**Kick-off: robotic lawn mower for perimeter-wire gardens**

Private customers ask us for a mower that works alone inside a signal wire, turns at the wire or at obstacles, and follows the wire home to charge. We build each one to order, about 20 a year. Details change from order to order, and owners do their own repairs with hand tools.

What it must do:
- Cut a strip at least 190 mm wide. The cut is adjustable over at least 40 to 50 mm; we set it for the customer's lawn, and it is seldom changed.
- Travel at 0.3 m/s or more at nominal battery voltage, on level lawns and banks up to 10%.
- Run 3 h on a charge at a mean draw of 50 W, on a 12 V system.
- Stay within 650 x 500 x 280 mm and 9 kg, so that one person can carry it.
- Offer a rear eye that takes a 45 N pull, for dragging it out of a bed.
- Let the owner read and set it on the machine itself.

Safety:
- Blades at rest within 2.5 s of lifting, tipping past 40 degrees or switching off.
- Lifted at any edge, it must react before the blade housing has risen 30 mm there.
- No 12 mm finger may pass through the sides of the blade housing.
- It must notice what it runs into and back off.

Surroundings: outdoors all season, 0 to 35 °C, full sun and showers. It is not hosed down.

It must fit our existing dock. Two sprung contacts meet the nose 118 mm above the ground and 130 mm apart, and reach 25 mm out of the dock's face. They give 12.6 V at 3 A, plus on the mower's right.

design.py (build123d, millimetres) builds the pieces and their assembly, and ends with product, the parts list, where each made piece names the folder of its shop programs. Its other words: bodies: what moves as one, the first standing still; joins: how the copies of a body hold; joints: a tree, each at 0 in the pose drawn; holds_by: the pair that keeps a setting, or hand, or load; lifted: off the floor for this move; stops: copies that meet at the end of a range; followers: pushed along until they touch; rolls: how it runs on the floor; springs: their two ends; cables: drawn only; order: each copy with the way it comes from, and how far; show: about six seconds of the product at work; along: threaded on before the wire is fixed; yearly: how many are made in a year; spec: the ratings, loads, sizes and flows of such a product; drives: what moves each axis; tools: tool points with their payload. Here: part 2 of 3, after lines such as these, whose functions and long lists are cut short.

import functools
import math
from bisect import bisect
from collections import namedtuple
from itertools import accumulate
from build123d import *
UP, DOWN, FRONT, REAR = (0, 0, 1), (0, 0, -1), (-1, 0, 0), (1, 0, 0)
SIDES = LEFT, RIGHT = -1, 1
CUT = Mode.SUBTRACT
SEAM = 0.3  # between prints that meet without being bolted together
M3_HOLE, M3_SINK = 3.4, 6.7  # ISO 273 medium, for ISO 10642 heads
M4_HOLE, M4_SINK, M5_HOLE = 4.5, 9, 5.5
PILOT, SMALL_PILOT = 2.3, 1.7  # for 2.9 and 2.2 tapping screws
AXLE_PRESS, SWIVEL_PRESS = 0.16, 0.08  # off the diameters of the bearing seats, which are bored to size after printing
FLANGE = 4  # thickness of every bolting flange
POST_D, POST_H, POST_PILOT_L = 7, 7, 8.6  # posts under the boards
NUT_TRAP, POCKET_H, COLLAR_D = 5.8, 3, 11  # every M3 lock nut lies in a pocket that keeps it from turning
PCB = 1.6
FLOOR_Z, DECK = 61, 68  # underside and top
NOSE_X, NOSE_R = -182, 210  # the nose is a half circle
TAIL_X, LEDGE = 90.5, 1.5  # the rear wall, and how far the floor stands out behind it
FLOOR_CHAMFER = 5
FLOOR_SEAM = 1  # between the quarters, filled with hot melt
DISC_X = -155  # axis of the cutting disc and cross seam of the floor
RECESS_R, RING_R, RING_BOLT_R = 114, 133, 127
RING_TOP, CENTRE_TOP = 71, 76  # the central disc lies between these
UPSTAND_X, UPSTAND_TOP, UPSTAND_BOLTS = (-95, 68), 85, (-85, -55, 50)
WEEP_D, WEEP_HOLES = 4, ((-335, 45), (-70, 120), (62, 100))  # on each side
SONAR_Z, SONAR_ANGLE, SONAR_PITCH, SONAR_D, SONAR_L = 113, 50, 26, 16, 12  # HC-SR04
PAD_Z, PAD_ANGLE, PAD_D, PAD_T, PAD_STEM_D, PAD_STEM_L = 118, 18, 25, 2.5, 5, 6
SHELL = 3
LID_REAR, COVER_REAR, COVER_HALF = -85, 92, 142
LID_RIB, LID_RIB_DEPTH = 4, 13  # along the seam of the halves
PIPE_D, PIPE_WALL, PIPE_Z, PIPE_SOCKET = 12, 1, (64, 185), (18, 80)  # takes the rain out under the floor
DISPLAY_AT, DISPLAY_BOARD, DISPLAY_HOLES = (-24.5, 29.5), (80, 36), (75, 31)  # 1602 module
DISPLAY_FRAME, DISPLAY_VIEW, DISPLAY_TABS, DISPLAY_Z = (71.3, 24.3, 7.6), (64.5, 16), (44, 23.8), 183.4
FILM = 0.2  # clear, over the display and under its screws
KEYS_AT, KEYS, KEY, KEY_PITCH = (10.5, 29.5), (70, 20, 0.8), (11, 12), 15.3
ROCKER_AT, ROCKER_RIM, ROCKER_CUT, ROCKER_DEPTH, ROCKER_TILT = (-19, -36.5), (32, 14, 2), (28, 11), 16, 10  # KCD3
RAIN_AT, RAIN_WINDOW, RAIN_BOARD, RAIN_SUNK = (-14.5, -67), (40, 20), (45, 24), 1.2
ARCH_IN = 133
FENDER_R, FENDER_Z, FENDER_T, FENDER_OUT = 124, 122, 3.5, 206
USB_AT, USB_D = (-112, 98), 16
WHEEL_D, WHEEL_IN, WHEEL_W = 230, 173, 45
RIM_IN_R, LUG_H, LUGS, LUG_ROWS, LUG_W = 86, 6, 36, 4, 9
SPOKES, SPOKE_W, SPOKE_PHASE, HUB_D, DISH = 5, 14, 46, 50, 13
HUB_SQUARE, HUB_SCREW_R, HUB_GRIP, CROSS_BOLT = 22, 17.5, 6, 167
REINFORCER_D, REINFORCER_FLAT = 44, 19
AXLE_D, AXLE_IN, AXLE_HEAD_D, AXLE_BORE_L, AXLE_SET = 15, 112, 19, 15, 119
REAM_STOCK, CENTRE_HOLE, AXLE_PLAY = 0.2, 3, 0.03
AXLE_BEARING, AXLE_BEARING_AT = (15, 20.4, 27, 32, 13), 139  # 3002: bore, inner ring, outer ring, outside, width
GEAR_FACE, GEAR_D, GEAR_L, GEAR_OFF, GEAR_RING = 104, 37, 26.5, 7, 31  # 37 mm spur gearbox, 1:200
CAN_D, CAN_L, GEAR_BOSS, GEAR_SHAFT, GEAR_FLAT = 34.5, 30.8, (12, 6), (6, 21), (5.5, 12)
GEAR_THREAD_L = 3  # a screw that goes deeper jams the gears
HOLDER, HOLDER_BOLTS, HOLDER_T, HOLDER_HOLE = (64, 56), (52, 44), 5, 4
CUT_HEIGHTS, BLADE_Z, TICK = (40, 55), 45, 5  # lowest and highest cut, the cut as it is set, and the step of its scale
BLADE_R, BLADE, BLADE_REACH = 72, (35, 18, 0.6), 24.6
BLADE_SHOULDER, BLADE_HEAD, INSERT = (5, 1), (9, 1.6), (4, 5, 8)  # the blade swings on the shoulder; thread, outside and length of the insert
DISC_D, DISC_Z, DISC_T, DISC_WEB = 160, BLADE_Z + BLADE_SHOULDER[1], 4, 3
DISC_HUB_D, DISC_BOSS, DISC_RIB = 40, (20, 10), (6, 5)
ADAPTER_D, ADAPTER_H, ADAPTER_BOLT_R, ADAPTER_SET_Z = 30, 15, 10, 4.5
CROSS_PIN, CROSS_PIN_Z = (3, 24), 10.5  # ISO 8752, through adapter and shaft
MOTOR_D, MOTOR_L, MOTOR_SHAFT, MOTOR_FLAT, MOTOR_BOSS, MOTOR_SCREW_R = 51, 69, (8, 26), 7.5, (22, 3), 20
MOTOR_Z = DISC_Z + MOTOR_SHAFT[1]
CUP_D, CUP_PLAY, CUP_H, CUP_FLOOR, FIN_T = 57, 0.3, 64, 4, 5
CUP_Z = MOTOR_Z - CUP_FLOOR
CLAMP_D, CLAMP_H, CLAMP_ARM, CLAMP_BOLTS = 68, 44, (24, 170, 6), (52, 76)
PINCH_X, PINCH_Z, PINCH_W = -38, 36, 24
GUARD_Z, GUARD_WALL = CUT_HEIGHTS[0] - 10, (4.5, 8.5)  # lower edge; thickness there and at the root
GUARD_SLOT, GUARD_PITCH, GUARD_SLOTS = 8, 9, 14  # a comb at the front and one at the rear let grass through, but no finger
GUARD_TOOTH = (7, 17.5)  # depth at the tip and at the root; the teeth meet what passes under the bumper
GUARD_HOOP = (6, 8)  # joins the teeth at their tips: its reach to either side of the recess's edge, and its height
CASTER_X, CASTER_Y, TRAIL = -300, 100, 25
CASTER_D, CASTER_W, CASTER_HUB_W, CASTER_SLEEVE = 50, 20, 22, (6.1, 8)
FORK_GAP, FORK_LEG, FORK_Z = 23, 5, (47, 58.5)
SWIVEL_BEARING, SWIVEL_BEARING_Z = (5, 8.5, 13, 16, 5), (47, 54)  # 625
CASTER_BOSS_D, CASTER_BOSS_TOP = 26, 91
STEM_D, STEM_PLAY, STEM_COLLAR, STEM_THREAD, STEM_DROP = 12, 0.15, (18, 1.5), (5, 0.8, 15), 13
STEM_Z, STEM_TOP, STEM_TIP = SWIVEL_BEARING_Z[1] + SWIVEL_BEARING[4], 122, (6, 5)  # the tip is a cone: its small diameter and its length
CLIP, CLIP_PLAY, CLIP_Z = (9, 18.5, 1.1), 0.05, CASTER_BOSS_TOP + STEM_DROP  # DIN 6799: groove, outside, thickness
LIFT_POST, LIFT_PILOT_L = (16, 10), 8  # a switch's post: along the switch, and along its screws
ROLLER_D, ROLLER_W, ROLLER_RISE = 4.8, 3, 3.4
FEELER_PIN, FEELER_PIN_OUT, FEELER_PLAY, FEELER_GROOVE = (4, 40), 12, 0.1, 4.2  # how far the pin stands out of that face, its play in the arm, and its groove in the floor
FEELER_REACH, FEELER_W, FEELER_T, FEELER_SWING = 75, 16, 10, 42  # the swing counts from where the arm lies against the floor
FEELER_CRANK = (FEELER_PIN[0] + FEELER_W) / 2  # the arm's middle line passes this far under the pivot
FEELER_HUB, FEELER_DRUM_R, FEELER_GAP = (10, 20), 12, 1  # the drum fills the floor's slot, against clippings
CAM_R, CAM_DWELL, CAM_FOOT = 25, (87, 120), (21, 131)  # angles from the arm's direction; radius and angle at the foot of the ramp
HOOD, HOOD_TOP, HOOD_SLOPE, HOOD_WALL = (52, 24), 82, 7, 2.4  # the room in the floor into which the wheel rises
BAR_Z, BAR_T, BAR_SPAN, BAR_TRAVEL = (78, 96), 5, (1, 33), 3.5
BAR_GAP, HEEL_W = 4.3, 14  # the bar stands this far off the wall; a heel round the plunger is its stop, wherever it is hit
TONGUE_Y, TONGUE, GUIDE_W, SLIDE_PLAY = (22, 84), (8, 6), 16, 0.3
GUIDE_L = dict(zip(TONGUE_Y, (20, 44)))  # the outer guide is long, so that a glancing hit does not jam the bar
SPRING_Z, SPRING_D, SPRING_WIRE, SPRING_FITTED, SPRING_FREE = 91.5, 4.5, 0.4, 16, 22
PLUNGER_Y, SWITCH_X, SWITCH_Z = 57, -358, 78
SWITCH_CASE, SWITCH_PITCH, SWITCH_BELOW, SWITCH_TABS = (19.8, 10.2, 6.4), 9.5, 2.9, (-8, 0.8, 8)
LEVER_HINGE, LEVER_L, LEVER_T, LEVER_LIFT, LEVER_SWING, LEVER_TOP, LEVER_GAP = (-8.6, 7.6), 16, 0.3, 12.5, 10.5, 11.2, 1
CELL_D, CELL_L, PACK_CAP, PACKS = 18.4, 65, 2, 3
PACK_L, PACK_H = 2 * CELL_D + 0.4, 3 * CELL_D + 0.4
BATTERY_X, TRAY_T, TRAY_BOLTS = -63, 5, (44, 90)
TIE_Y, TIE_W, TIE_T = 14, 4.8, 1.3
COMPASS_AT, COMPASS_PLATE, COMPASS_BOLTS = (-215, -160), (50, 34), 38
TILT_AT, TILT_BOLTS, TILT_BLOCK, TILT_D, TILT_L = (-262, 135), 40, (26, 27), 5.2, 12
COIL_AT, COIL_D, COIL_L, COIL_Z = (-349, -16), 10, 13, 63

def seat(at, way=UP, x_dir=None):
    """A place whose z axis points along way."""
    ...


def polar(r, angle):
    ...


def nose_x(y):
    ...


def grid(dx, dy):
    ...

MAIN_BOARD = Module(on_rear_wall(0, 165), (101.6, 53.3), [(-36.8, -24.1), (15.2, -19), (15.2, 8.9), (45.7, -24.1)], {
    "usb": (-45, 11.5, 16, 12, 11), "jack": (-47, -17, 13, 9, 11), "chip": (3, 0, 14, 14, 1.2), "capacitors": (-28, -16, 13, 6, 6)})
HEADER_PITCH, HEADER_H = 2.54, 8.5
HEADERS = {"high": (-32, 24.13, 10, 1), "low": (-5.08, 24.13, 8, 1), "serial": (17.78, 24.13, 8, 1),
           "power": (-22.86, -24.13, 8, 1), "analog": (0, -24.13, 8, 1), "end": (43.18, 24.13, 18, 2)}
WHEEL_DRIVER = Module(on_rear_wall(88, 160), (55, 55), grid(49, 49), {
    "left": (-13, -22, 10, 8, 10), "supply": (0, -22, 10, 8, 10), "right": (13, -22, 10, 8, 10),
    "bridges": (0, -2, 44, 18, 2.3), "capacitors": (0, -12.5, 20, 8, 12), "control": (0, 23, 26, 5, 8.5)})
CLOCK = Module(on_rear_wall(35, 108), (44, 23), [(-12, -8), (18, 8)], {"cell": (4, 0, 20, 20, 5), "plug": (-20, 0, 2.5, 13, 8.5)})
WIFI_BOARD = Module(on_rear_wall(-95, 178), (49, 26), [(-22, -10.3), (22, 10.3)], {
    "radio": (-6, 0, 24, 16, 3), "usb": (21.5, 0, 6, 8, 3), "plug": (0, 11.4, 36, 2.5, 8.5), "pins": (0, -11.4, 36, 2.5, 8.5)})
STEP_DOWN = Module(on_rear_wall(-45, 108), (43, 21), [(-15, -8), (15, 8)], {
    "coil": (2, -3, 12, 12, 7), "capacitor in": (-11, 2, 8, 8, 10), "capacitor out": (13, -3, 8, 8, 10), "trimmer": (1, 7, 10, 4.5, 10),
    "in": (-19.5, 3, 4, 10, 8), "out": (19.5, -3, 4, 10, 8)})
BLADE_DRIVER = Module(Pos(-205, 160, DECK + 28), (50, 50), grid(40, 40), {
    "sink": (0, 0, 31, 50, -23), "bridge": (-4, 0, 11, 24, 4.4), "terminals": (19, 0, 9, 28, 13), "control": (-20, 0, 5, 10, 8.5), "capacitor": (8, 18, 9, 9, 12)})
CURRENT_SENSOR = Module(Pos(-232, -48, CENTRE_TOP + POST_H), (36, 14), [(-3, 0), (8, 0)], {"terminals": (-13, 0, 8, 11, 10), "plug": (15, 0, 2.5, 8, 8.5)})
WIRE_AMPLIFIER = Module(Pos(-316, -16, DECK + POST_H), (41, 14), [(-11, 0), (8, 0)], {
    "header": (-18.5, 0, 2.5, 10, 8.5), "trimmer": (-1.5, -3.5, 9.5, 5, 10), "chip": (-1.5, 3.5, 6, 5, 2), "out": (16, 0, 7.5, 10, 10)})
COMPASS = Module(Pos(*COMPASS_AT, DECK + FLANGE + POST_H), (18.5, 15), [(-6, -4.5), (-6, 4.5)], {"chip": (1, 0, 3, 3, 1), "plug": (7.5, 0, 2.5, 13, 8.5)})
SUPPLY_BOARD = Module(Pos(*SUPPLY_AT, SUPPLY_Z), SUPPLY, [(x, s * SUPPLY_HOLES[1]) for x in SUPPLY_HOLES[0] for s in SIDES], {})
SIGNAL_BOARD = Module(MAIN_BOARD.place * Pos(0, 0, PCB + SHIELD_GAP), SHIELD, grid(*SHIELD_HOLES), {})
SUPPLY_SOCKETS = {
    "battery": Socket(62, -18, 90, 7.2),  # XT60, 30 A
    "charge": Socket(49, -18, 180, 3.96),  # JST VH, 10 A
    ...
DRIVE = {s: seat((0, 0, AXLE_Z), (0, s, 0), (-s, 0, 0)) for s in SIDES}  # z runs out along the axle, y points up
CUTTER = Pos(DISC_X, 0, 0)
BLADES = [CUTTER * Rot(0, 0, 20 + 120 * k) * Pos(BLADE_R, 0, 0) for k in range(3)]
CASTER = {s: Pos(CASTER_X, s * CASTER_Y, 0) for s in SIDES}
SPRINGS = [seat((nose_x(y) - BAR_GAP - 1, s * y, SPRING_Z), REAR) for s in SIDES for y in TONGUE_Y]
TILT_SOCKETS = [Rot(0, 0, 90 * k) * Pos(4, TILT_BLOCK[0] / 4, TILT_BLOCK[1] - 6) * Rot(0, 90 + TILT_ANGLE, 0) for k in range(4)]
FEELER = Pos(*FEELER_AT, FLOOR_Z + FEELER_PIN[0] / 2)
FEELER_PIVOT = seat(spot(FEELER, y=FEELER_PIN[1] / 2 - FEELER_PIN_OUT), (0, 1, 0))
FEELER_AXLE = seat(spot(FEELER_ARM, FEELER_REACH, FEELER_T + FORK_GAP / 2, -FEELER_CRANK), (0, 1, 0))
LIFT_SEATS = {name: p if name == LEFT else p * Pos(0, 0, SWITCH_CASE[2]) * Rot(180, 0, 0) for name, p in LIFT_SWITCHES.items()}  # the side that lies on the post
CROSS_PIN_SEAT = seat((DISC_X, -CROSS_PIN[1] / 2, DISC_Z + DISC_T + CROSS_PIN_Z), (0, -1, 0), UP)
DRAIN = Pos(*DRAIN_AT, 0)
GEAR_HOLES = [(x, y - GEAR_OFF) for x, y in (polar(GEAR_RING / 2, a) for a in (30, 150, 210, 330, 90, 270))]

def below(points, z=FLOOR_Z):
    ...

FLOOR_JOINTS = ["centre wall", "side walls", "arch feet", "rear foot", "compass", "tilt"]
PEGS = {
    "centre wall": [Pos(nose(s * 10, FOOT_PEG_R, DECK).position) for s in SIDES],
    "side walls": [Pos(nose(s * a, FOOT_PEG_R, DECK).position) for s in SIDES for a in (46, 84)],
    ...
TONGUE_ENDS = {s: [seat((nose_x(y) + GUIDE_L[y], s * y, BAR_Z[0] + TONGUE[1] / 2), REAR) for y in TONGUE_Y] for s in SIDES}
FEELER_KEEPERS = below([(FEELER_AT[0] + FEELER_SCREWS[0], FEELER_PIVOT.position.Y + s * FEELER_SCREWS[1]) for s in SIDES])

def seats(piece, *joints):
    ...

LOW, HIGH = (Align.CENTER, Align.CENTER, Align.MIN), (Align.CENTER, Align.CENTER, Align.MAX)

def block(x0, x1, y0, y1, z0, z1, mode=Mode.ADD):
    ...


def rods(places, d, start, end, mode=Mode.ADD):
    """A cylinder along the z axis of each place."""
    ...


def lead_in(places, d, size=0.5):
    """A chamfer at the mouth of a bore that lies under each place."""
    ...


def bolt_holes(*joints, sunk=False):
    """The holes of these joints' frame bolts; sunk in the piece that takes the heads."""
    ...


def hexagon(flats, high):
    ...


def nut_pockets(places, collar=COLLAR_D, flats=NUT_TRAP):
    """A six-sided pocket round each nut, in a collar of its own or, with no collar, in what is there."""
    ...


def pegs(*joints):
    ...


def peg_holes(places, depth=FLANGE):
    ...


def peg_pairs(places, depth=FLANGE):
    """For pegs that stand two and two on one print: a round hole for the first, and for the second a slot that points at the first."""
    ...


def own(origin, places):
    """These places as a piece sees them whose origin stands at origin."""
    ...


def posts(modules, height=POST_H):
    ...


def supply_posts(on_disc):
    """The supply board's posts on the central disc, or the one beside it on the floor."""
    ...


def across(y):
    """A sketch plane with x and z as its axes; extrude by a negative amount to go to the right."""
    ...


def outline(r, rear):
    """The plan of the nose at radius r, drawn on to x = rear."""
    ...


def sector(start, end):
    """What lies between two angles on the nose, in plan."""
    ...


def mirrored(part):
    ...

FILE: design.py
# Floor


def feeler_seat():
    """What the floor has for the feeler: a groove for the pin, a slot for the arm, its lower stop, the switch's post and a hood over the wheel.."""
    (x, y, z), middle, pin_l, (hub_d, hub_l) = FEELER.position, FEELER_PIVOT.position.Y, FEELER_PIN[1], FEELER_HUB
    slot, pocket, groove, side = FEELER_DRUM_R + FEELER_GAP, hub_d / 2 + FEELER_GAP, FEELER_GROOVE / 2, FEELER_GAP / 2
    back, slope, post = slot + FLANGE, math.tan(math.radians(CAM_DWELL[0] - FEELER_SWING)), LIFT_SEATS["rear"].position
    block(x - back, x + back + FLANGE, FLANGE - ARCH_IN, middle + pin_l / 2 + 2, DECK, RING_TOP)
    block(post.X - LIFT_POST[0] / 2, post.X + LIFT_POST[0] / 2, post.Y, post.Y + LIFT_POST[1], DECK, post.Z + 4)
    with BuildSketch(across(y - side)) as stop:  # the cam's back lands on this slope
        with Locations((x, z)):
            Polygon((slot, 0), (back + FLANGE, 0), (back + FLANGE, back * slope), (back, back * slope), (slot, slot * slope), align=None)
    extrude(stop.sketch, -FEELER_T - FEELER_GAP)
    block(x - slot, x + slot, y - side, y + FEELER_T + side, FLOOR_Z, RING_TOP, CUT)
    block(x - pocket, x + pocket, y, y + hub_l + side, FLOOR_Z, z + pocket, CUT)
    block(x - groove, x + groove, middle - pin_l / 2 - SEAM, middle + pin_l / 2 + SEAM, FLOOR_Z, FLOOR_Z + FEELER_GROOVE, CUT)
    rods(FEELER_KEEPERS, PILOT, 0, FLOOR_Z - RING_TOP, CUT)
    for wall, low, mode in ((HOOD_WALL, DECK, Mode.ADD), (0, FLOOR_Z, CUT)):
        with BuildSketch(Plane.YZ.offset(x + FEELER_REACH)) as section:
            with Locations((FEELER_AXLE.position.Y, low)):
                Rectangle(HOOD[1] + 2 * wall, HOOD_TOP + wall - low, align=(Align.CENTER, Align.MIN))
            chamfer(section.vertices().group_by(Axis.Y)[-1], HOOD_SLOPE)
        extrude(section.sketch, HOOD[0] / 2 + wall, both=True, mode=mode)


@functools.cache
def floor():
    """The whole floor, before it is cut into four."""
    with BuildPart() as plate:
        extrude(outline(NOSE_R, TAIL_X + LEDGE).moved(Pos(0, 0, FLOOR_Z)), DECK - FLOOR_Z)
        chamfer(plate.edges().group_by(Axis.Z)[0], FLOOR_CHAMFER)
        for s in SIDES:
            block(FENDER_T - FENDER_R, 200, s * COVER_HALF, s * 300, 0, 100, CUT)
            block(*UPSTAND_X, s * (ARCH_IN - FLANGE), s * ARCH_IN, DECK, UPSTAND_TOP)
            with Locations(*[(x + k * (NUT_TRAP / 2 + 1.2), s * (ARCH_IN - FLANGE - 1), DECK) for x in UPSTAND_BOLTS for k in SIDES]):  # ribs that hold the nuts
                Box(2.4, 4, 13, align=LOW)
        rods([CUTTER], 2 * RING_R, DECK, RING_TOP)
        rods([CUTTER], 2 * RECESS_R, FLOOR_Z, RING_TOP, CUT)
        rods(CASTER.values(), CASTER_BOSS_D, DECK, CASTER_BOSS_TOP)
        for s in SIDES:  # a post for the lift switch, behind the stem's clip
            x, y, z = LIFT_SEATS[s].position
            block(CASTER_X + CLIP[1] / 2 + 1, x + 4, y, y + s * LIFT_POST[1], DECK, z + LIFT_POST[0] / 2)
        feeler_seat()
        rods(seats("Switch screw", *(f"lift {name}" for name in LIFT_SEATS)), SMALL_PILOT, -SWITCH_CASE[2], -SWITCH_CASE[2] - LIFT_PILOT_L, CUT)
        rods(CASTER.values(), STEM_D, FLOOR_Z, CASTER_BOSS_TOP, CUT)  # reamed after printing
        lead_in(below([(CASTER_X, s * CASTER_Y) for s in SIDES]), STEM_D)
        rods([DRAIN], PIPE_SOCKET[0], DECK, PIPE_SOCKET[1])
        rods([DRAIN], PIPE_D + 0.3, PIPE_Z[0], PIPE_SOCKET[1], CUT)
        lead_in([DRAIN * Pos(0, 0, PIPE_SOCKET[1])], PIPE_D + 0.3)
        rods([DRAIN], PIPE_D - 2 * PIPE_WALL, FLOOR_Z, PIPE_Z[0], CUT)
        rods([Pos(x, s * y, 0) for s in SIDES for x, y in WEEP_HOLES], WEEP_D, FLOOR_Z, DECK, CUT)
        coil = [Pos(*COIL_AT, COIL_Z)]
        rods(coil, COIL_D + 5, 1, COIL_L - 2)
        rods(coil, COIL_D + 0.3, 0, COIL_L, CUT)
        posts([WIRE_AMPLIFIER])
        posts([BLADE_DRIVER], BLADE_DRIVER.place.position.Z - DECK)
        supply_posts(on_disc=False)
        pegs("centre wall", "side walls", "arch feet", "rear foot", "compass", "tilt", "ring")
        nut_pockets(seats("Lock nut M3", "hitch"))
        bolt_holes(*FLOOR_JOINTS, sunk=True)
        bolt_holes("ring", "hitch", "arch sides")
    return plate.part


def floor_quarter(end, side):
    with BuildPart() as quarter:
        add(floor())
        block(DISC_X + end * FLOOR_SEAM / 2, DISC_X + end * 300, side * FLOOR_SEAM / 2, side * 300, 0, 200, Mode.INTERSECT)
    return quarter.part


def make_front_left_floor():
    return floor_quarter(-1, LEFT)


def make_front_right_floor():
    return floor_quarter(-1, RIGHT)


def make_rear_left_floor():
    return floor_quarter(1, LEFT)


def make_rear_right_floor():
    return floor_quarter(1, RIGHT)


def make_central_disc():
    with BuildPart() as disc:
        rods([CUTTER], 2 * RING_R, RING_TOP, CENTRE_TOP)
        rods([CUTTER], CUP_D + 0.8, RING_TOP, CENTRE_TOP, CUT)
        lead_in([CUTTER * Pos(0, 0, CENTRE_TOP)], CUP_D + 0.8)
        posts([CURRENT_SENSOR])
        supply_posts(on_disc=True)
        pegs("clamp", "tray")
        peg_pairs(PEGS["ring"], CENTRE_TOP - RING_TOP)
        nut_pockets(seats("Lock nut M3", "ring"))
        bolt_holes("ring")
        bolt_holes("clamp", "tray", sunk=True)
    return disc.part


def make_drain_pipe():
    """A length of tube."""
    with BuildPart() as pipe:
        Cylinder(PIPE_D / 2, PIPE_Z[1] - PIPE_Z[0], align=LOW)
        Hole(PIPE_D / 2 - PIPE_WALL)
    return pipe.part


# Drive


def make_drive_wheel():
    """z runs along the axle, from the wheel's inner face outward."""
    root, pitch, hub_face = WHEEL_D / 2 - LUG_H, 360 / LUGS, WHEEL_W - DISH
    with BuildPart() as lug:  # its inner flank slopes, so that it prints without support
        with BuildSketch(Plane.YZ.offset(root - 1)):
            Rectangle(14, LUG_W - 0.2, align=(Align.CENTER, Align.MAX))
        with BuildSketch(Plane.YZ.offset(WHEEL_D / 2)):
            Rectangle(5, 2.5, align=(Align.CENTER, Align.MAX))
        loft()
    with BuildPart() as wheel:
        with BuildSketch(Plane.XZ) as section:  # a round-shouldered rim; the spokes sink toward the hub
            Polygon((0, 0), (root, 0), (root, WHEEL_W), (RIM_IN_R + 2, WHEEL_W), (HUB_D / 2 - 2, hub_face), (0, hub_face), align=None)
            fillet(section.vertices().group_by(Axis.Y)[-1].sort_by(Axis.X)[-1], 6)
        revolve(axis=Axis.Z)
        with BuildSketch() as windows:
            Circle(RIM_IN_R)
            Circle(HUB_D / 2, mode=CUT)
            with PolarLocations(0, SPOKES, SPOKE_PHASE):
                Rectangle(WHEEL_D, SPOKE_W, align=(Align.MIN, Align.CENTER), mode=CUT)
            fillet(windows.vertices(), 6)
        extrude(amount=WHEEL_W, mode=CUT)
        with Locations(*[Location((0, 0, (row + 1) * LUG_W), (0, 0, (k + row % 2 / 2) * pitch)) for row in range(LUG_ROWS) for k in range(LUGS)]):
            add(lug.part)
        Box(HUB_SQUARE + 0.2, HUB_SQUARE + 0.2, WHEEL_W, align=LOW, mode=CUT)
        screws = [Pos(s * HUB_SCREW_R, 0, HUB_GRIP) for s in SIDES]
        rods(screws, 3.2, 0, -HUB_GRIP, CUT)
        rods(screws, 7, 0, WHEEL_W, CUT)
    return wheel.part


def make_hub_reinforcer():
    """It takes the cross bolt and drives the wheel by a square."""
    start = AXLE_BEARING_AT + AXLE_BEARING[4]
    nose_r, r, length = AXLE_BEARING[1] / 2, REINFORCER_D / 2, WHEEL_IN - start
    with BuildPart() as hub:
        with BuildSketch(Plane.XZ):
            Polygon((0, 0), (nose_r, 0), (r, r - nose_r), (r, length), (0, length), align=None)
        revolve(axis=Axis.Z)
        with BuildSketch(Plane.XY.offset(length)):
            RectangleRounded(HUB_SQUARE, HUB_SQUARE, 1.5)
        extrude(amount=WHEEL_W - DISH)
        chamfer(hub.edges().group_by(Axis.Z)[-1], 0.8)
        Hole(AXLE_D / 2 + 0.1)
        lead_in([seat((0, 0, 0), DOWN)], AXLE_D + 0.2, 0.3)
        block(-r, r, -REINFORCER_FLAT, -r, 0, length, CUT)
        rods([seat((0, 0, CROSS_BOLT - start), (0, 1, 0))], 4.2, -r, r, CUT)
        rods([Pos(s * HUB_SCREW_R, 0, length) for s in SIDES], PILOT, 0, -8.5, CUT)
    return hub.part

def make_axle():
    """z runs outward from the motor's end."""
    length, shoulder = WHEEL_IN + WHEEL_W - DISH - AXLE_IN, AXLE_BEARING_AT - AXLE_IN
    with BuildPart() as axle:
        Cylinder(AXLE_HEAD_D / 2, shoulder, align=LOW)
        Cylinder((AXLE_D - AXLE_PLAY) / 2, length, align=LOW)  # slides into a 3002
        chamfer(axle.edges().group_by(Axis.Z)[0] + axle.edges().group_by(Axis.Z)[-1], 0.5)
        rods([Location()], GEAR_SHAFT[0], 0, AXLE_BORE_L, CUT)
        drilled = GEAR_SHAFT[0] - REAM_STOCK
        rods([Location()], drilled, 0, AXLE_BORE_L + 1, CUT)
        with Locations((0, 0, AXLE_BORE_L + 1)):  # the drill's point
            Cone(drilled / 2, 0, 0.3 * drilled, align=LOW, mode=CUT)
        with Locations((0, 0, length)):  # centre hole for the tailstock
            Cone(0, CENTRE_HOLE / 2, CENTRE_HOLE / 2, align=HIGH, mode=CUT)
        lead_in([seat((0, 0, 0), DOWN)], GEAR_SHAFT[0])
        rods([seat((0, 0, AXLE_SET - AXLE_IN), (0, 1, 0))], 4, 0, AXLE_HEAD_D, CUT)
        rods([seat((0, 0, CROSS_BOLT - AXLE_IN), (0, 1, 0))], 4, -AXLE_D, AXLE_D, CUT)
    return axle.part


def make_motor_holder():
    """A box between gearbox and arch, open on top for the set screw. The axle is its pilot: it floats on its bolts until they are drawn tight.."""
    depth, corners = ARCH_IN - GEAR_FACE, [Pos(x, y, 0) for x, y in grid(*HOLDER_BOLTS)]
    with BuildPart() as holder:
        with BuildSketch():
            RectangleRounded(*HOLDER, 6)
        extrude(amount=depth)
        with BuildSketch(Plane.XY.offset(HOLDER_T)):
            RectangleRounded(HOLDER[0] - 6, HOLDER[1] - 6, 3)
            with Locations((0, HOLDER[1] / 2)):
                Rectangle(24, 10)
            with GridLocations(*HOLDER_BOLTS, 2, 2):
                Circle(6, mode=CUT)
        extrude(amount=depth, mode=CUT)
        rods(corners, HOLDER_HOLE, 0, depth, CUT)
        nut_pockets([p * Pos(0, 0, POCKET_H) * Rot(180, 0, 0) for p in corners], collar=None)
        rods([Pos(x, y, 0) for x, y in GEAR_HOLES[:4]], M3_HOLE, 0, HOLDER_T, CUT)
        rods([Location()], GEAR_BOSS[0] + 0.3, 0, HOLDER_T, CUT)
        lead_in([seat((0, 0, 0), DOWN)], GEAR_BOSS[0] + 0.3)
    return holder.part


# Cutter


def make_motor_clamp():
    wide, long, thick = CLAMP_ARM
    origin = (DISC_X, 0, CENTRE_TOP)
    with BuildPart() as clamp:
        with BuildSketch():
            RectangleRounded(wide, long, 4)
        extrude(amount=thick)
        with BuildSketch(Plane.YZ.offset(-wide / 2)):  # ribs along both edges of the arms
            Polygon((-70, thick), (70, thick), (25, 22), (-25, 22), align=None)
        extrude(amount=3)
        mirror(about=Plane.YZ)
        Cylinder(CLAMP_D / 2, CLAMP_H, align=LOW)
        block(PINCH_X - 7, 0, -PINCH_W / 2, PINCH_W / 2, 0, CLAMP_H)
        rods([Location()], CUP_D + CUP_PLAY, 0, CLAMP_H, CUT)
        lead_in([Pos(0, 0, CLAMP_H)], CUP_D + CUP_PLAY, 1)
        block(-60, 0, -FIN_T / 2 - 1, FIN_T / 2 + 1, 0, CLAMP_H, CUT)  # the slit, in which the cup's fin runs free
        rods([seat((PINCH_X, 0, PINCH_Z), (0, 1, 0))], M4_HOLE, -PINCH_W / 2, PINCH_W / 2, CUT)
        nut_pockets(own(origin, seats("Lock nut M4")), collar=None, flats=7.3)
        nuts = own(origin, seats("Lock nut M3", "clamp"))
        nut_pockets(nuts)
        rods(nuts, M3_HOLE, 0, -thick, CUT)
        peg_pairs(own(origin, PEGS["clamp"]), thick)
    return clamp.part


def make_motor_cup():
    """It carries the motor and slides in the clamp to set the cut. The pinch bolt runs in the fin's slot, whose ends are the stops."""
    low, high = CUT_HEIGHTS
    pinch, rim = (CENTRE_TOP + z - CUP_Z + BLADE_Z - high for z in (PINCH_Z, CLAMP_H))  # where bolt and clamp's rim stand at the highest cut
    tip = PINCH_X - 5.5
    with BuildPart() as cup:
        Cylinder(CUP_D / 2, CUP_H, align=LOW)
        chamfer(cup.edges().group_by(Axis.Z)[0], 0.8)
        with BuildSketch(Plane.XZ):  # the scale, read at the clamp's rim
            with Locations(*[(CUP_D / 2, rim + step) for step in range(0, high - low + 1, TICK)]):
                RegularPolygon(0.5, 4)
        revolve(axis=Axis.Z, mode=CUT)
        with BuildSketch(Plane.XZ):
            Polygon((2 - CUP_D / 2, pinch - 16.5), (2 - CUP_D / 2, CUP_H), (tip, CUP_H), (tip, pinch - 2), align=None)
            with Locations((PINCH_X, pinch + (high - low) / 2)):
                SlotOverall(high - low + 4, M4_HOLE, rotation=90, mode=CUT)
        extrude(amount=FIN_T / 2, both=True)
        rods([Location()], MOTOR_D + 0.4, CUP_FLOOR, CUP_H, CUT)
        lead_in([Pos(0, 0, CUP_H)], MOTOR_D + 0.4)
        block(-11, 11, -CUP_D, CUP_D, CUP_H - 20, CUP_H, CUT)  # lets air to the motor
        rods([Location()], MOTOR_BOSS[0] + 0.3, 0, CUP_FLOOR, CUT)
        screws = own((DISC_X, 0, CUP_Z), seats("Motor screw"))
        rods(screws, M4_HOLE, 0, -CUP_FLOOR, CUT)
        lead_in(screws, 4, (M4_SINK - 4) / 2 + 0.05)
    return cup.part


def make_disc_adapter():
    with BuildPart() as adapter:
        Cylinder(ADAPTER_D / 2, ADAPTER_H, align=LOW)
        Hole(MOTOR_SHAFT[0] / 2)
        chamfer(adapter.edges().filter_by(GeomType.CIRCLE), 0.5)
        rods([Pos(s * ADAPTER_BOLT_R, 0, 0) for s in SIDES], 5, 0, ADAPTER_H, CUT)
        rods([seat((0, 0, ADAPTER_SET_Z), (0, 1, 0))], 4, 0, ADAPTER_D, CUT)
        rods([seat((0, 0, CROSS_PIN_Z), (0, 1, 0))], CROSS_PIN[0], -ADAPTER_D, ADAPTER_D, CUT)
    return adapter.part


def make_cutting_disc():
    """A thin web, so that the brake stops it soon, with a rib to each blade's boss."""
    pivots = own((DISC_X, 0, 0), BLADES)
    with BuildPart() as disc:
        Cylinder(DISC_D / 2, DISC_WEB, align=LOW)
        chamfer(disc.edges().filter_by(GeomType.CIRCLE), 0.5)
        Cylinder(DISC_HUB_D / 2, DISC_T, align=LOW)
        with Locations(*pivots):
            Box(BLADE_R - ADAPTER_D / 2 - 2, *DISC_RIB, align=(Align.MAX, Align.CENTER, Align.MIN))
        rods(pivots, DISC_BOSS[0], 0, DISC_BOSS[1])
        Hole(MOTOR_SHAFT[0] / 2 + 0.1)  # centred by the motor's shaft
        lead_in([Pos(0, 0, DISC_T)], MOTOR_SHAFT[0] + 0.2)
        rods([Pos(s * ADAPTER_BOLT_R, 0, 0) for s in SIDES], M5_HOLE, 0, DISC_T, CUT)
        rods(pivots, INSERT[1], 0, DISC_BOSS[1], CUT)
    return disc.part


def make_blade_guard():
    """A skirt round the cutting circle that reaches below the lowest cut."""
    root, (edge_t, root_t) = FLOOR_Z - FLANGE, GUARD_WALL
    span = GUARD_PITCH * (GUARD_SLOTS - 1)
    with BuildPart() as guard:
        with BuildSketch(Plane.XZ) as section:
            Polygon((RECESS_R, GUARD_Z), (RECESS_R + edge_t, GUARD_Z), (RECESS_R + root_t, root), (RING_R - 1.5, root), (RING_R, root + 1.5), (RING_R, FLOOR_Z), (RECESS_R, FLOOR_Z), align=None)
            chamfer(section.vertices().group_by(Axis.Y)[0], 1)
        revolve(axis=Axis.Z)
        for first in (-span / 2, 180 - span / 2):
            with BuildSketch(Plane.XZ.rotated((0, 0, first))) as tooth:
                Polygon((RECESS_R, GUARD_Z), (RECESS_R + GUARD_TOOTH[0], GUARD_Z), (RECESS_R + GUARD_TOOTH[1], root), (RECESS_R, root), align=None)
                chamfer(tooth.vertices().group_by(Axis.Y)[0], 1)
            revolve(axis=Axis.Z, revolution_arc=span)
            with BuildSketch(*[Plane.YZ.rotated((0, 0, first + k * GUARD_PITCH)).offset(RECESS_R - 1) for k in range(GUARD_SLOTS)]):
                with Locations((0, root / 2)):
                    SlotOverall(root, GUARD_SLOT, rotation=90)
            extrude(amount=RING_R - RECESS_R + 1, mode=CUT)
        reach, high = GUARD_HOOP
        inner, outer = RECESS_R - reach, RECESS_R + reach
        with BuildSketch(Plane.XZ):  # the hoop; its inner slope prints without support
            Polygon((inner, GUARD_Z), (outer - 1, GUARD_Z), (outer, GUARD_Z + 1), (outer, GUARD_Z + high), (inner + high - 1, GUARD_Z + high), (inner, GUARD_Z + 1), align=None)
        revolve(axis=Axis.Z)
        bolts = own((DISC_X, 0, 0), seats("Ring bolt"))
        rods(bolts, M3_SINK + 0.5, 0, GUARD_SLOT / 2, CUT)
        rods(bolts, M3_HOLE, 0, -FLANGE, CUT)
        lead_in(bolts, 3, (M3_SINK - 3) / 2 + 0.05)
    return guard.part


# Casters, bumper and small holders


def make_caster_fork():
    """The swivel is the z axis, and the ground is z = 0."""
    low, top = FORK_Z
    half, axle_z, (_, _, ring, outside, width) = FORK_GAP / 2 + FORK_LEG, CASTER_D / 2, SWIVEL_BEARING
    axle = [seat((TRAIL, 0, axle_z), (0, 1, 0))]
    with BuildPart() as fork:
        with BuildSketch(Plane.XZ):
            Polygon((-half, top), (-half, low), (TRAIL - 6, axle_z - 6), (TRAIL + 8.5, axle_z), (TRAIL + 3, top), align=None)
            with Locations((TRAIL, axle_z)):
                Circle(8.5)
        extrude(amount=half, both=True)
        with BuildSketch():
            Circle(half)
            Rectangle(2 * TRAIL, 2 * half, align=(Align.MIN, Align.CENTER))
        extrude(amount=top, mode=Mode.INTERSECT)
        block(-half, 2 * TRAIL, -FORK_GAP / 2, FORK_GAP / 2, 0, low, CUT)
        rods(axle, CASTER_D + 4, -FORK_GAP / 2, FORK_GAP / 2, CUT)
        rods(axle, 6.2, -half, half, CUT)
        rods([Location()], ring + 1, low, top, CUT)
        lead_in([Pos(0, 0, SWIVEL_BEARING_Z[1])], ring + 1, 0.7)  # so that the shoulder prints without support
        rods([Pos(0, 0, z) for z in SWIVEL_BEARING_Z], outside - SWIVEL_PRESS, 0, width, CUT)  # seats for two 625
        lead_in([Pos(0, 0, top), seat((0, 0, low), DOWN)], outside, 0.4)
    return fork.part


def make_caster_stem():
    """The swivel bolt draws the bearings' inner rings tight against its nose; its collar bears the floor."""
    (collar_d, collar_t), (thread_d, pitch, thread_l) = STEM_COLLAR, STEM_THREAD
    shoulder, groove, drilled = FLOOR_Z - STEM_Z, CLIP_Z - STEM_Z, thread_d - pitch
    with BuildPart() as stem:
        rods([Location()], SWIVEL_BEARING[1], 0, shoulder)
        rods([Location()], collar_d, shoulder - collar_t, shoulder)
        rods([Location()], STEM_D - STEM_PLAY, shoulder, STEM_TOP - STEM_Z - STEM_TIP[1])
        with Locations((0, 0, STEM_TOP - STEM_Z)):
            Cone((STEM_D - STEM_PLAY) / 2, STEM_TIP[0] / 2, STEM_TIP[1], align=HIGH)
        rods([Location()], STEM_D, groove, groove + CLIP[2] + CLIP_PLAY, CUT)
        rods([Location()], CLIP[0], groove, groove + CLIP[2] + CLIP_PLAY)
        rods([Location()], thread_d, 0, thread_l, CUT)
        rods([Location()], drilled, 0, thread_l + 3, CUT)
        with Locations((0, 0, thread_l + 3)):  # the drill's point
            Cone(drilled / 2, 0, 0.3 * drilled, align=LOW, mode=CUT)
    return stem.part


def make_feeler_arm():
    """The pivot is the y axis. The cam keeps the switch pressed while the wheel follows the lawn."""
    pivot, (start, end) = [seat((0, 0, 0), (0, 1, 0))], CAM_DWELL
    with BuildPart() as arm:
        with BuildSketch(across(0)):
            with BuildLine():
                CenterArc((0, 0), CAM_R, start, end - start)
                Polyline(polar(CAM_R, end), polar(*CAM_FOOT), (-FEELER_DRUM_R / 2, 0), (0, 0), polar(CAM_R, start))
            make_face()
            Circle(FEELER_DRUM_R)
            SlotCenterPoint(((FEELER_REACH + FEELER_W / 4) / 2, -FEELER_CRANK), (FEELER_REACH, -FEELER_CRANK), FEELER_W)
        extrude(amount=FEELER_T, dir=(0, 1, 0))
        rods(pivot, FEELER_HUB[0], 0, FEELER_HUB[1])
        chamfer(arm.edges().group_by(Axis.Y)[-1], 0.5)
        rods(pivot, FEELER_PIN[0] + FEELER_PLAY, 0, FEELER_HUB[1], CUT)  # reamed after printing
        lead_in([pivot[0] * Pos(0, 0, FEELER_HUB[1])], FEELER_PIN[0] + FEELER_PLAY)
        axle = [seat((FEELER_REACH, FEELER_T, -FEELER_CRANK), (0, 1, 0))]
        rods(axle, 6.4, 0, -FEELER_T, CUT)
    return arm.part


@functools.cache
def make_right_bumper():
    low, top = BAR_Z
    with BuildPart() as bar:
        with BuildSketch(Plane.XY.offset(low)) as plan:
            with Locations((NOSE_X - BAR_GAP, 0)):
                Circle(NOSE_R + BAR_T)
                Circle(NOSE_R, mode=CUT)
            add(sector(*BAR_SPAN), mode=Mode.INTERSECT)
            fillet(plan.vertices(), 2.2)
        extrude(amount=top - low)
        chamfer(bar.faces().sort_by(Axis.Z)[-1].edges(), 0.8)
        with BuildSketch(Plane.XY.offset(low)):  # the heel lands on the wall before the switch's lever goes solid
            with Locations((NOSE_X - BAR_TRAVEL, 0)):
                Circle(NOSE_R + BAR_T / 2)
                Circle(NOSE_R, mode=CUT)
            with Locations((nose_x(PLUNGER_Y), PLUNGER_Y)):
                Rectangle(2 * HEEL_W, HEEL_W, mode=Mode.INTERSECT)
        extrude(amount=top - low - 1)
        for y in (*TONGUE_Y, PLUNGER_Y):
            end = nose_x(y) + GUIDE_L[y] if y in TONGUE_Y else SWITCH_X - LEVER_TOP - LEVER_GAP
            block(nose_x(y) - BAR_GAP - 2.5, end, y - TONGUE[0] / 2, y + TONGUE[0] / 2, low, low + TONGUE[1])
        chamfer([e for e in bar.edges().filter_by(Axis.Z) if any(abs(e.center().X - p.position.X) < 0.1 and abs(e.center().Y - p.position.Y) < TONGUE[0] for p in TONGUE_ENDS[RIGHT])], 0.4)
        rods(TONGUE_ENDS[RIGHT], PILOT, 0, -10, CUT)
        rods(SPRINGS[2:], SPRING_D + 0.7, 0, 5, CUT)
    return bar.part


def make_left_bumper():
    return mirrored(make_right_bumper())


def make_bumper_spring():
    with BuildPart() as spring:
        Cylinder(SPRING_D / 2, SPRING_FITTED, align=LOW)
        Hole(SPRING_D / 2 - SPRING_WIRE)
    return spring.part


def make_charge_pad():
    """A coin with a stem behind it, to which the lead is soldered."""
    with BuildPart() as pad:
        Cylinder(PAD_D / 2, PAD_T, align=LOW)
        chamfer(pad.edges().group_by(Axis.Z)[-1], 0.5)
        Cylinder(PAD_STEM_D / 2, PAD_STEM_L, align=HIGH)
        chamfer(pad.edges().group_by(Axis.Z)[0], 0.5)
    return pad.part


def make_battery_tray():
    long, wide = PACKS * PACK_L, CELL_L + 2 * PACK_CAP
    origin = (BATTERY_X, 0, CENTRE_TOP)
    ears = own(origin, seats("Lock nut M3", "tray"))
    with BuildPart() as tray:
        Box(long, wide + 6, TRAY_T + 8, align=LOW)
        with BuildSketch():
            with Locations(*[(p.position.X, 0) for p in ears[::2]]):
                SlotCenterToCenter(TRAY_BOLTS[1], 14, rotation=90)
        extrude(amount=TRAY_T)
        block(-long, long, -wide / 2 - SEAM, wide / 2 + SEAM, TRAY_T, 50, CUT)
        for s in SIDES:  # ways for the cable ties
            block(-long, long, s * TIE_Y - 3, s * TIE_Y + 3, 0, 2.2, CUT)
        nut_pockets(ears)
        rods(ears, M3_HOLE, 0, -TRAY_T, CUT)
        peg_pairs(own(origin, PEGS["tray"]), TRAY_T)
    return tray.part


def foot(joint, at):
    """Nut pockets, bolt holes and the peg's hole of a small holder that stands on the deck."""
    nuts = own((*at, DECK), seats("Lock nut M3", joint))
    nut_pockets(nuts)
    rods(nuts, M3_HOLE, 0, -FLANGE, CUT)
    peg_holes(own((*at, DECK), PEGS[joint]))


def make_compass_holder():
    with BuildPart() as holder:
        with BuildSketch():
            RectangleRounded(*COMPASS_PLATE, 4)
        extrude(amount=FLANGE)
        posts([COMPASS._replace(place=Pos(0, 0, FLANGE + POST_H))])
        foot("compass", COMPASS_AT)
    return holder.part


def make_tilt_clamp():
    wide, high = TILT_BLOCK
    with BuildPart() as clamp:
        with BuildSketch():
            SlotCenterToCenter(TILT_BOLTS, 12, rotation=90)
        extrude(amount=FLANGE)
        with BuildSketch():
            RectangleRounded(wide, wide, 2)
        extrude(amount=high)
        rods(TILT_SOCKETS, TILT_D + 0.3, 0, TILT_L + 2, CUT)
        foot("tilt", TILT_AT)
    return clamp.part


def bare_board(m):
    with BuildPart() as board:
        Box(*m.size, PCB, align=LOW)
        with Locations(*m.holes):
            Hole(1.6)
    return board.part


def make_supply_board():
    blade = SUPPLY_SOCKETS["blade"]
    with BuildPart() as board:
        add(bare_board(SUPPLY_BOARD))
        with Locations(*[(blade.x + blade.pitch + s * 10.9, blade.y - 6) for s in SIDES]):  # for the pegs of the Mega-Fit socket
            Hole(1.5)
    return board.part


def make_signal_board():
    """Its pin strips reach down into the main board's sockets."""
    return bare_board(SIGNAL_BOARD)


# Bought: screws, nuts, washers and bearings


def screw(d, length, head_d, head_h, key, kind):
    """A "button", "cap", "sunk", "pan" or "grub" screw; key is its hexagon socket or cross recess."""
    r, top = head_d / 2, 0 if kind in ("sunk", "grub") else head_h
    tip = [(0, -length), (0.1 * d, -length), (d / 2, 0.8 * d - length)] if kind == "pan" else [(0, -length), (0.38 * d, -length), (d / 2, 0.12 * d - length)]
    head = {"sunk": [(d / 2, -head_h), (r, 0)], "grub": [(d / 2, 0)], "cap": [(d / 2, 0), (r, 0), (r, 0.9 * top), (0.9 * r, top)],
            "button": [(d / 2, 0), (r, 0), (r, 0.15 * top)], "pan": [(d / 2, 0), (r, 0), (r, 0.5 * top)]}[kind]
    with BuildPart() as part:
        with BuildSketch(Plane.XZ):
            with BuildLine():
                Polyline(*tip, *head)
                end = head[-1]
                if kind in ("button", "pan"):
                    end = (0.5 * r, top)
                    RadiusArc(head[-1], end, -r)
                Polyline(end, (0, top), tip[0])
            make_face()
        revolve(axis=Axis.Z)
        with BuildSketch(Plane.XY.offset(top)):
            if kind == "pan":
                Rectangle(key, key / 4)
                Rectangle(key / 4, key)
            else:
                RegularPolygon(key / 2, 6, major_radius=False)
        extrude(amount=-0.6 * head_h, mode=CUT)
    return part.part


def nut(d, flats, high, with_insert=0):
    with BuildPart() as part:
        with BuildSketch():
            RegularPolygon(flats / 2, 6, major_radius=False)
        extrude(amount=high)
        if with_insert:
            Cylinder(0.46 * flats, with_insert, align=LOW)
        Hole(d / 2)
    return part.part


def ring(bore, outside, thick):
    with BuildPart() as part:
        Cylinder(outside / 2, thick, align=LOW)
        Hole(bore / 2)
    return part.part


def make_frame_bolt():
    return screw(3, 16, M3_SINK, 1.85, 2, "sunk")


def make_long_frame_bolt():
    return screw(3, 20, M3_SINK, 1.85, 2, "sunk")


def make_holder_bolt():
    return screw(3, 40, M3_SINK, 1.85, 2, "sunk")


def make_ring_bolt():
    return screw(3, 25, M3_SINK, 1.85, 2, "sunk")


def make_motor_screw():
    return screw(4, 10, M4_SINK, 2.5, 2.5, "sunk")


def make_gearbox_screw():
    return screw(3, 8, 5.7, 1.65, 2, "button")


def make_tapping_screw():
    return screw(2.9, 9.5, 5.5, 2.4, 2.6, "pan")


def make_cover_screw():
    return screw(2.9, 13, 5.5, 2.4, 2.6, "pan")


def make_hub_screw():
    return make_cover_screw()


def make_switch_screw():
    return screw(2.2, 13, 4.2, 1.8, 2, "pan")


def make_display_screw():
    return screw(2.5, 12, 4.7, 1.4, 1.5, "button")


def make_set_screw():
    return screw(4, 8, 4, 4, 2, "grub")


def make_adapter_set_screw():
    return screw(4, 10, 4, 4, 2, "grub")


def make_cross_bolt():
    return screw(4, 35, 7.6, 2.2, 2.5, "button")


def make_pinch_bolt():
    return screw(4, 30, 7, 4, 3, "cap")


def make_disc_bolt():
    return screw(5, 16, 9.5, 2.75, 3, "button")


def make_blade_bolt():
    """The end of its shoulder, which seats on the insert, lies on z = 0."""
    (shoulder_d, shoulder_l), (head_d, head_h), (d, _, length) = BLADE_SHOULDER, BLADE_HEAD, INSERT
    with BuildPart() as part:
        rods([Location()], d, 0, -length)
        rods([Location()], shoulder_d, 0, shoulder_l)
        rods([Location()], head_d, shoulder_l, shoulder_l + head_h)
        chamfer(part.edges().group_by(Axis.Z)[0] + part.edges().group_by(Axis.Z)[-1], 0.5)
        with Locations((0, 0, shoulder_l + head_h - 2)):
            add(hexagon(2.5, 2), mode=CUT)
    return part.part


def make_blade_insert():
    d, outside, length = INSERT
    with BuildPart() as insert:
        Cylinder(outside / 2, length, align=HIGH)
        Hole(d / 2)
    return insert.part


def make_cross_pin():
    d, length = CROSS_PIN
    with BuildPart() as pin:
        Cylinder(d / 2, length, align=HIGH)
        chamfer(pin.edges().filter_by(GeomType.CIRCLE), 0.3)
        Hole(d / 2 - 0.6)
        block(-0.2, 0.2, 0, -d, 0, -length, CUT)
    return pin.part


def make_stem_clip():
    groove, outside, thick = CLIP
    with BuildPart() as clip:
        add(ring(groove, outside, thick))
        block(0, outside, -3.8, 3.8, 0, thick, CUT)
    return clip.part


def make_caster_sleeve():
    """The caster bolt draws the fork's legs against it, and the wheel turns on it."""
    return ring(*CASTER_SLEEVE, FORK_GAP)


def make_swivel_bolt():
    return screw(5, 25, 9.5, 2.75, 3, "button")


def make_caster_bolt():
    return screw(6, 40, 10.5, 3.3, 4, "button")


def make_lock_nut_m3():
    return nut(3, 5.5, 2.4, 4)


def make_lock_nut_m4():
    return nut(4, 7, 3.2, 5)


def make_lock_nut_m6():
    return nut(6, 10, 5.2, 7)


def make_display_nut():
    return nut(2.5, 5, 2)


def make_washer_m3():
    return ring(3.2, 7, 0.5)


def make_large_washer():
    return ring(3.2, 9, 0.8)


def make_washer_m5():
    return ring(5.3, 10, 1)


def make_lid_dowel():
    with BuildPart() as dowel:
        Cylinder(1.5, 2 * LID_RIB, align=LOW)
        chamfer(dowel.edges().filter_by(GeomType.CIRCLE), 0.3)
    return dowel.part


def make_feeler_pin():
    with BuildPart() as pin:
        Cylinder(FEELER_PIN[0] / 2, FEELER_PIN[1], align=LOW)
        chamfer(pin.edges().filter_by(GeomType.CIRCLE), 0.4)
    return pin.part


def make_axle_bearing_inner():
    return ring(*AXLE_BEARING[:2], AXLE_BEARING[4])


def make_axle_bearing_outer():
    return outer_ring(AXLE_BEARING)


def make_swivel_bearing_inner():
    return ring(*SWIVEL_BEARING[:2], SWIVEL_BEARING[4])


def make_swivel_bearing_outer():
    return outer_ring(SWIVEL_BEARING)


def outer_ring(bearing):
    _, inner, shoulder, outside, width = bearing
    with BuildPart() as part:
        add(ring(shoulder, outside, width))
        with Locations((0, 0, 0.3)):  # balls and shields
            add(ring(inner + 0.1, shoulder, width - 0.6))
    return part.part


# Bought: motors, wheels and blades


def make_gearmotor():
    middle, end = [Pos(0, -GEAR_OFF, 0)], -GEAR_L - CAN_L
    with BuildPart() as motor:
        rods(middle, GEAR_D, 0, -GEAR_L)
        rods(middle, CAN_D, -GEAR_L, end)
        fillet(motor.edges().filter_by(GeomType.CIRCLE).group_by(Axis.Z)[0], 2)
        rods(middle, 10, end, end - 2.5)
        rods([Pos(x, y, 0) for x, y in GEAR_HOLES], 3, 0, -GEAR_THREAD_L, CUT)
        rods([Location()], GEAR_BOSS[0], 0, GEAR_BOSS[1])
        rods([Location()], GEAR_SHAFT[0] + 0.06, -GEAR_BOSS[1], GEAR_BOSS[1], CUT)
        with Locations(*[(s * 11, -GEAR_OFF, end) for s in SIDES]):  # solder tags
            Box(0.5, 3, 6, align=HIGH)
    return motor.part


def make_gearmotor_shaft():
    (d, length), (flat, flat_l) = GEAR_SHAFT, GEAR_FLAT
    with BuildPart() as shaft:
        rods([Location()], d, 0.1 - GEAR_BOSS[1], length)
        chamfer(shaft.edges().group_by(Axis.Z)[-1], 0.5)
        block(-d, d, flat - d / 2, d, length - flat_l, length, CUT)
    return shaft.part


def make_blade_motor():
    """It stands on its face, shaft down."""
    with BuildPart() as motor:
        Cylinder(MOTOR_D / 2, MOTOR_L, align=LOW)
        chamfer(motor.edges().filter_by(GeomType.CIRCLE), 1)
        rods([Location()], MOTOR_BOSS[0], 0, -MOTOR_BOSS[1])
        rods([Pos(s * MOTOR_SCREW_R, 0, 0) for s in SIDES], 4, 0, 8, CUT)
        rods([Location()], 26, MOTOR_L, MOTOR_L + 7)
        rods([Pos(s * MOTOR_SCREW_R, 0, MOTOR_L) for s in SIDES], 6, 0, 2)  # heads of the tie screws
        rods([Pos(0, 19, MOTOR_L)], 9, 0, 3)  # grommet of the leads
        rods([Location()], MOTOR_SHAFT[0] + 0.06, -3, MOTOR_L + 7, CUT)
        rods([Location()], 36.6, 9.9, 55.1, CUT)
    return motor.part


def make_blade_motor_rotor():
    d, length = MOTOR_SHAFT
    with BuildPart() as rotor:
        rods([Location()], d, -length, MOTOR_L + 7)
        chamfer(rotor.edges().group_by(Axis.Z)[0], 0.5)
        rods([Location()], 36, 10, 55)
        block(-d, d, MOTOR_FLAT - d / 2, d, -length, -6, CUT)
        rods(own((DISC_X, 0, MOTOR_Z), [CROSS_PIN_SEAT]), CROSS_PIN[0], 0, -CROSS_PIN[1], CUT)
    return rotor.part


def make_blade():
    long, wide, thick = BLADE
    with BuildPart() as blade:
        with BuildSketch(Plane.YZ.offset(BLADE_REACH)):  # both long edges are ground
            Polygon((-wide / 2, 0), (wide / 2, 0), (wide / 2 - 1.8, thick), (1.8 - wide / 2, thick), align=None)
        extrude(amount=-long)
        Hole(BLADE_SHOULDER[0] / 2 + 0.1)
    return blade.part


def make_caster_wheel():
    with BuildPart() as wheel:
        Cylinder(CASTER_D / 2, CASTER_W)
        fillet(wheel.edges().filter_by(GeomType.CIRCLE), 6)
        for s in SIDES:
            rods([Location()], CASTER_D - 18, s * 4, s * CASTER_W, CUT)
        Cylinder(7.5, CASTER_HUB_W)
        Hole(CASTER_SLEEVE[1] / 2 + 0.1)
    return wheel.part


# Bought: electrics


def module(m):
    with BuildPart() as board:
        Box(*m.size, PCB, align=LOW)
        with Locations(*m.holes):
            Hole(1.6)
        for x, y, long, wide, high in m.parts.values():
            with Locations((x, y, PCB if high > 0 else high)):
                Box(long, wide, abs(high), align=LOW)
    return board.part


def header_pins(name):
    x, y, count, rows = HEADERS[name]
    if rows == 1:
        return [(x + k * HEADER_PITCH, y) for k in range(count)]
    return [(x + row * HEADER_PITCH, y - k * HEADER_PITCH) for k in range(count) for row in range(rows)]


def make_main_board():
    with BuildPart() as board:
        add(module(MAIN_BOARD))
        for name in HEADERS:
            with Locations(*[(x, y, PCB) for x, y in header_pins(name)]):
                Box(HEADER_PITCH, HEADER_PITCH, HEADER_H, align=LOW)
                Box(1, 1, HEADER_H, align=LOW, mode=CUT)
    return board.part

def make_wheel_driver():
    return module(WHEEL_DRIVER)


def make_clock():
    return module(CLOCK)


def make_wifi_board():
    return module(WIFI_BOARD)


def make_step_down():
    return module(STEP_DOWN)


def make_blade_driver():
    return module(BLADE_DRIVER)


def make_current_sensor():
    return module(CURRENT_SENSOR)


def make_wire_amplifier():
    return module(WIRE_AMPLIFIER)


def make_compass():
    return module(COMPASS)


def make_sonar():
    cans = [Pos(s * SONAR_PITCH / 2, 0, 0) for s in SIDES]
    with BuildPart() as sonar:
        Box(45, 20, PCB, align=HIGH)
        rods(cans, SONAR_D, 0, SONAR_L)
        rods(cans, SONAR_D - 3.5, SONAR_L - 1.5, SONAR_L, CUT)
        block(-5, 5, 4, 6.5, -PCB, -9)  # plug
        block(-5, 5, -9, -5, 0, 3.5)  # crystal
    return sonar.part


def make_pickup_coil():
    with BuildPart() as coil:
        Cylinder(COIL_D / 2, COIL_L, align=LOW)
        fillet(coil.edges().filter_by(GeomType.CIRCLE), 1)
        rods([Pos(0, s * 2.5, COIL_L) for s in SIDES], 0.8, 0, 3)
    return coil.part


def make_tilt_switch():
    with BuildPart() as switch:
        Cylinder(TILT_D / 2, TILT_L, align=LOW)
        rods([Pos(s * 1.5, 0, TILT_L) for s in SIDES], 0.6, 0, 3)
    return switch.part


def make_bumper_switch():
    long, high, thick = SWITCH_CASE
    with BuildPart() as case:
        block(-long / 2, long / 2, -SWITCH_BELOW, high - SWITCH_BELOW, 0, thick)
        rods([Pos(s * SWITCH_PITCH / 2, 0, 0) for s in SIDES], 2.35, 0, thick, CUT)
        rods([Pos(*LEVER_HINGE, thick / 2)], 1.3, -1.9, 1.9, CUT)
        with Locations(*[(x, -SWITCH_BELOW - 3.2, thick / 2) for x in SWITCH_TABS]):
            Box(0.5, 6.4, 3.2)
    return case.part


def make_switch_lever():
    with BuildPart() as lever:
        with Locations(Location((*LEVER_HINGE, SWITCH_CASE[2] / 2), (0, 0, LEVER_LIFT))):
            Cylinder(0.6, 3.6)
            Box(LEVER_L, LEVER_T, 3.6, align=(Align.MIN, Align.CENTER, Align.CENTER))
    return lever.part


def make_lift_switch():
    return make_bumper_switch()


def make_lift_lever():
    with BuildPart() as lever:
        add(make_switch_lever())
        with Locations(Location((*LEVER_HINGE, SWITCH_CASE[2] / 2), (0, 0, LEVER_LIFT)) * Pos(LEVER_L, ROLLER_RISE)):  # the roller between its ears
            Cylinder(ROLLER_D / 2, ROLLER_W)
            Box(2, ROLLER_RISE + LEVER_T / 2, ROLLER_W + 2 * LEVER_T, align=(Align.CENTER, Align.MAX, Align.CENTER))
    return lever.part


def make_battery_pack():
    """Six sleeved cells between two end caps, one of which hides the protection board."""
    with BuildPart() as pack:
        rods([seat((i * CELL_D / 2, 0, PACK_H / 2 + j * CELL_D), (0, 1, 0)) for i in SIDES for j in (-1, 0, 1)], CELL_D - 0.2, -CELL_L / 2, CELL_L / 2)
        with BuildSketch(across(CELL_L / 2), across(-CELL_L / 2 - PACK_CAP)):
            with Locations((0, PACK_H / 2)):
                RectangleRounded(PACK_L - 0.2, PACK_H, 4)
        extrude(amount=-PACK_CAP)
    return pack.part


def make_cable_tie():
    """Drawn tight round the three packs and the tray."""
    half, low, top = PACKS * PACK_L / 2, 2.2 - TRAY_T, PACK_H - 0.3
    with BuildPart() as tie:
        with BuildSketch(Plane.XZ):
            for grow, mode in ((TIE_T, Mode.ADD), (0, CUT)):
                Polygon((-half - grow, low - grow), (half + grow, low - grow), (half + grow, top - 5 + grow / 2), (half - 5 + grow / 2, top + grow),
                        (5 - half - grow / 2, top + grow), (-half - grow, top - 5 + grow / 2), align=None, mode=mode)
        extrude(amount=TIE_W / 2, both=True)
        block(14, 22, -4, 4, top, top + 5.6)
    return tie.part


def make_usb_socket():
    with BuildPart() as socket:
        rods([Location()], USB_D + 6, 0, 13)  # flange and screw cap
        fillet(socket.edges().group_by(Axis.Z)[-1], 3)
        rods([Location()], USB_D, 0, -14)
    return socket.part


def make_usb_nut():
    return nut(USB_D, 19, 3)


def make_display():
    with BuildPart() as display:
        Box(*DISPLAY_BOARD, PCB, align=HIGH)
        with GridLocations(*DISPLAY_HOLES, 2, 2):
            Hole(1.45)
        with GridLocations(*DISPLAY_TABS, 2, 2):
            Box(3.2, 0.7, 2 * PCB, mode=CUT)
        block(-31, 9, 14, 16.5, -PCB, -4.1)  # header, I2C board, its trimmer and plug
        block(-31, 9, -2, 16.5, -4.1, -5.7)
        block(-9, -2.5, 3.5, 10, -5.7, -10.5)
        block(-30, -27.5, 1, 11, -5.7, -12)
    return display.part


def make_display_frame():
    long, wide, high = DISPLAY_FRAME
    with BuildPart() as frame:
        Box(long, wide, high, align=LOW)
        Box(long - 1, wide - 1, high - 0.5, align=LOW, mode=CUT)
        Box(*DISPLAY_VIEW, high, align=LOW, mode=CUT)
        with GridLocations(*DISPLAY_TABS, 2, 2):  # tabs through the board, twisted behind it
            Box(3, 0.5, PCB, align=HIGH)
            with Locations((0, 0, -PCB)):
                Box(0.5, 3, 1.5, align=HIGH)
    return frame.part


def make_display_glass():
    long, wide, high = DISPLAY_FRAME
    with BuildPart() as glass:
        Box(long - 1, wide - 1, high - 0.5, align=LOW)
    return glass.part


def make_display_film():
    with BuildPart() as film:
        Box(*DISPLAY_BOARD, FILM, align=LOW)
        with GridLocations(*DISPLAY_HOLES, 2, 2):
            Hole(1.3)
    return film.part


def make_key_strip():
    with BuildPart() as strip:
        with BuildSketch():
            RectangleRounded(*KEYS[:2], 1)
        extrude(amount=KEYS[2])
        with BuildSketch(Plane.XY.offset(KEYS[2])):  # four embossed keys
            with GridLocations(KEY_PITCH, 1, 4, 1):
                RectangleRounded(*KEY, 2)
        extrude(amount=0.5)
        chamfer(strip.edges().group_by(Axis.Z)[-1], 0.3)
        block(-6, 6, -4.15, -3.85, 0, -8)  # the tail and its plug
        block(-6.5, 6.5, -5.3, -2.7, -8, -16)
    return strip.part


def make_rocker_housing():
    long, wide = ROCKER_CUT
    with BuildPart() as housing:
        Box(*ROCKER_RIM, align=LOW)
        fillet(housing.edges().filter_by(Axis.Z), 1)
        chamfer(housing.faces().sort_by(Axis.Z)[-1].edges(), 0.5)
        Box(long - 0.3, wide - 0.3, ROCKER_DEPTH, align=HIGH)
        with BuildSketch(Plane.XZ):  # snap wedges, which spring out under the panel
            Polygon((long / 2 - 0.2, -SHELL), (long / 2 + 0.6, -SHELL), (long / 2 - 0.2, -11), align=None)
            mirror(about=Plane.YZ)
        extrude(amount=2.5, both=True)
        block(1.2 - long / 2, long / 2 - 1.2, 0.85 - wide / 2, wide / 2 - 0.85, -6, 5, CUT)
        rods([seat((0, 0, 1), (0, 1, 0))], 1.3, 0.4 - wide / 2, wide / 2 - 0.4, CUT)
        with Locations(*[(x, 0, -ROCKER_DEPTH) for x in (-9, 0, 9)]):
            Box(0.8, 6.3, 8, align=HIGH)
    return housing.part


def make_rocker():
    r, half = ROCKER_CUT[0] / 2 - 1.4, ROCKER_CUT[1] / 2 - 1
    rise = 1.3 + r * math.tan(math.radians(ROCKER_TILT))
    with BuildPart() as rocker:
        with BuildSketch(Plane(origin=(0, 0, 1), x_dir=Vector(1, 0, 0).rotate(Axis.Y, -ROCKER_TILT), z_dir=(0, -1, 0))):
            Circle(r)
            Polygon((0, 1.3), (-r, rise), (-r, -2), (r, -2), (r, rise), align=None, mode=Mode.INTERSECT)
        extrude(amount=half, both=True)
        rods([seat((0, 0, 1), (0, 1, 0))], 1.2, -half - 0.55, half + 0.55)
    return rocker.part


def make_rain_sensor():
    with BuildPart() as board:
        Box(*RAIN_BOARD, PCB, align=HIGH)
        block(15, 17.5, -2.5, 2.5, -PCB, -9)  # plug
    return board.part


def make_rain_comb():
    """One of the two tinned combs, whose fingers a drop bridges."""
    long, pitch = RAIN_WINDOW[0] - 2, (RAIN_WINDOW[1] - 1) / 8
    with BuildPart() as comb:
        with BuildSketch():
            with Locations((1, -pitch / 2)):
                with GridLocations(1, 2 * pitch, 1, 4):
                    Rectangle(long - 2, 1.3)
            with Locations((long / 2, 0)):
                Rectangle(1, 8 * pitch - 1)
        extrude(amount=0.2)
    return comb.part


if __name__ == "__main__":
    here = Location()
    wheel, reinforcer, axle, holder, fork = make_drive_wheel(), make_hub_reinforcer(), make_axle(), make_motor_holder(), make_caster_fork()

    def many(piece, places):
        return [place * piece for place in places]

    def drives(piece, along):
        return many(piece, [DRIVE[s] * Pos(0, 0, along) for s in SIDES])
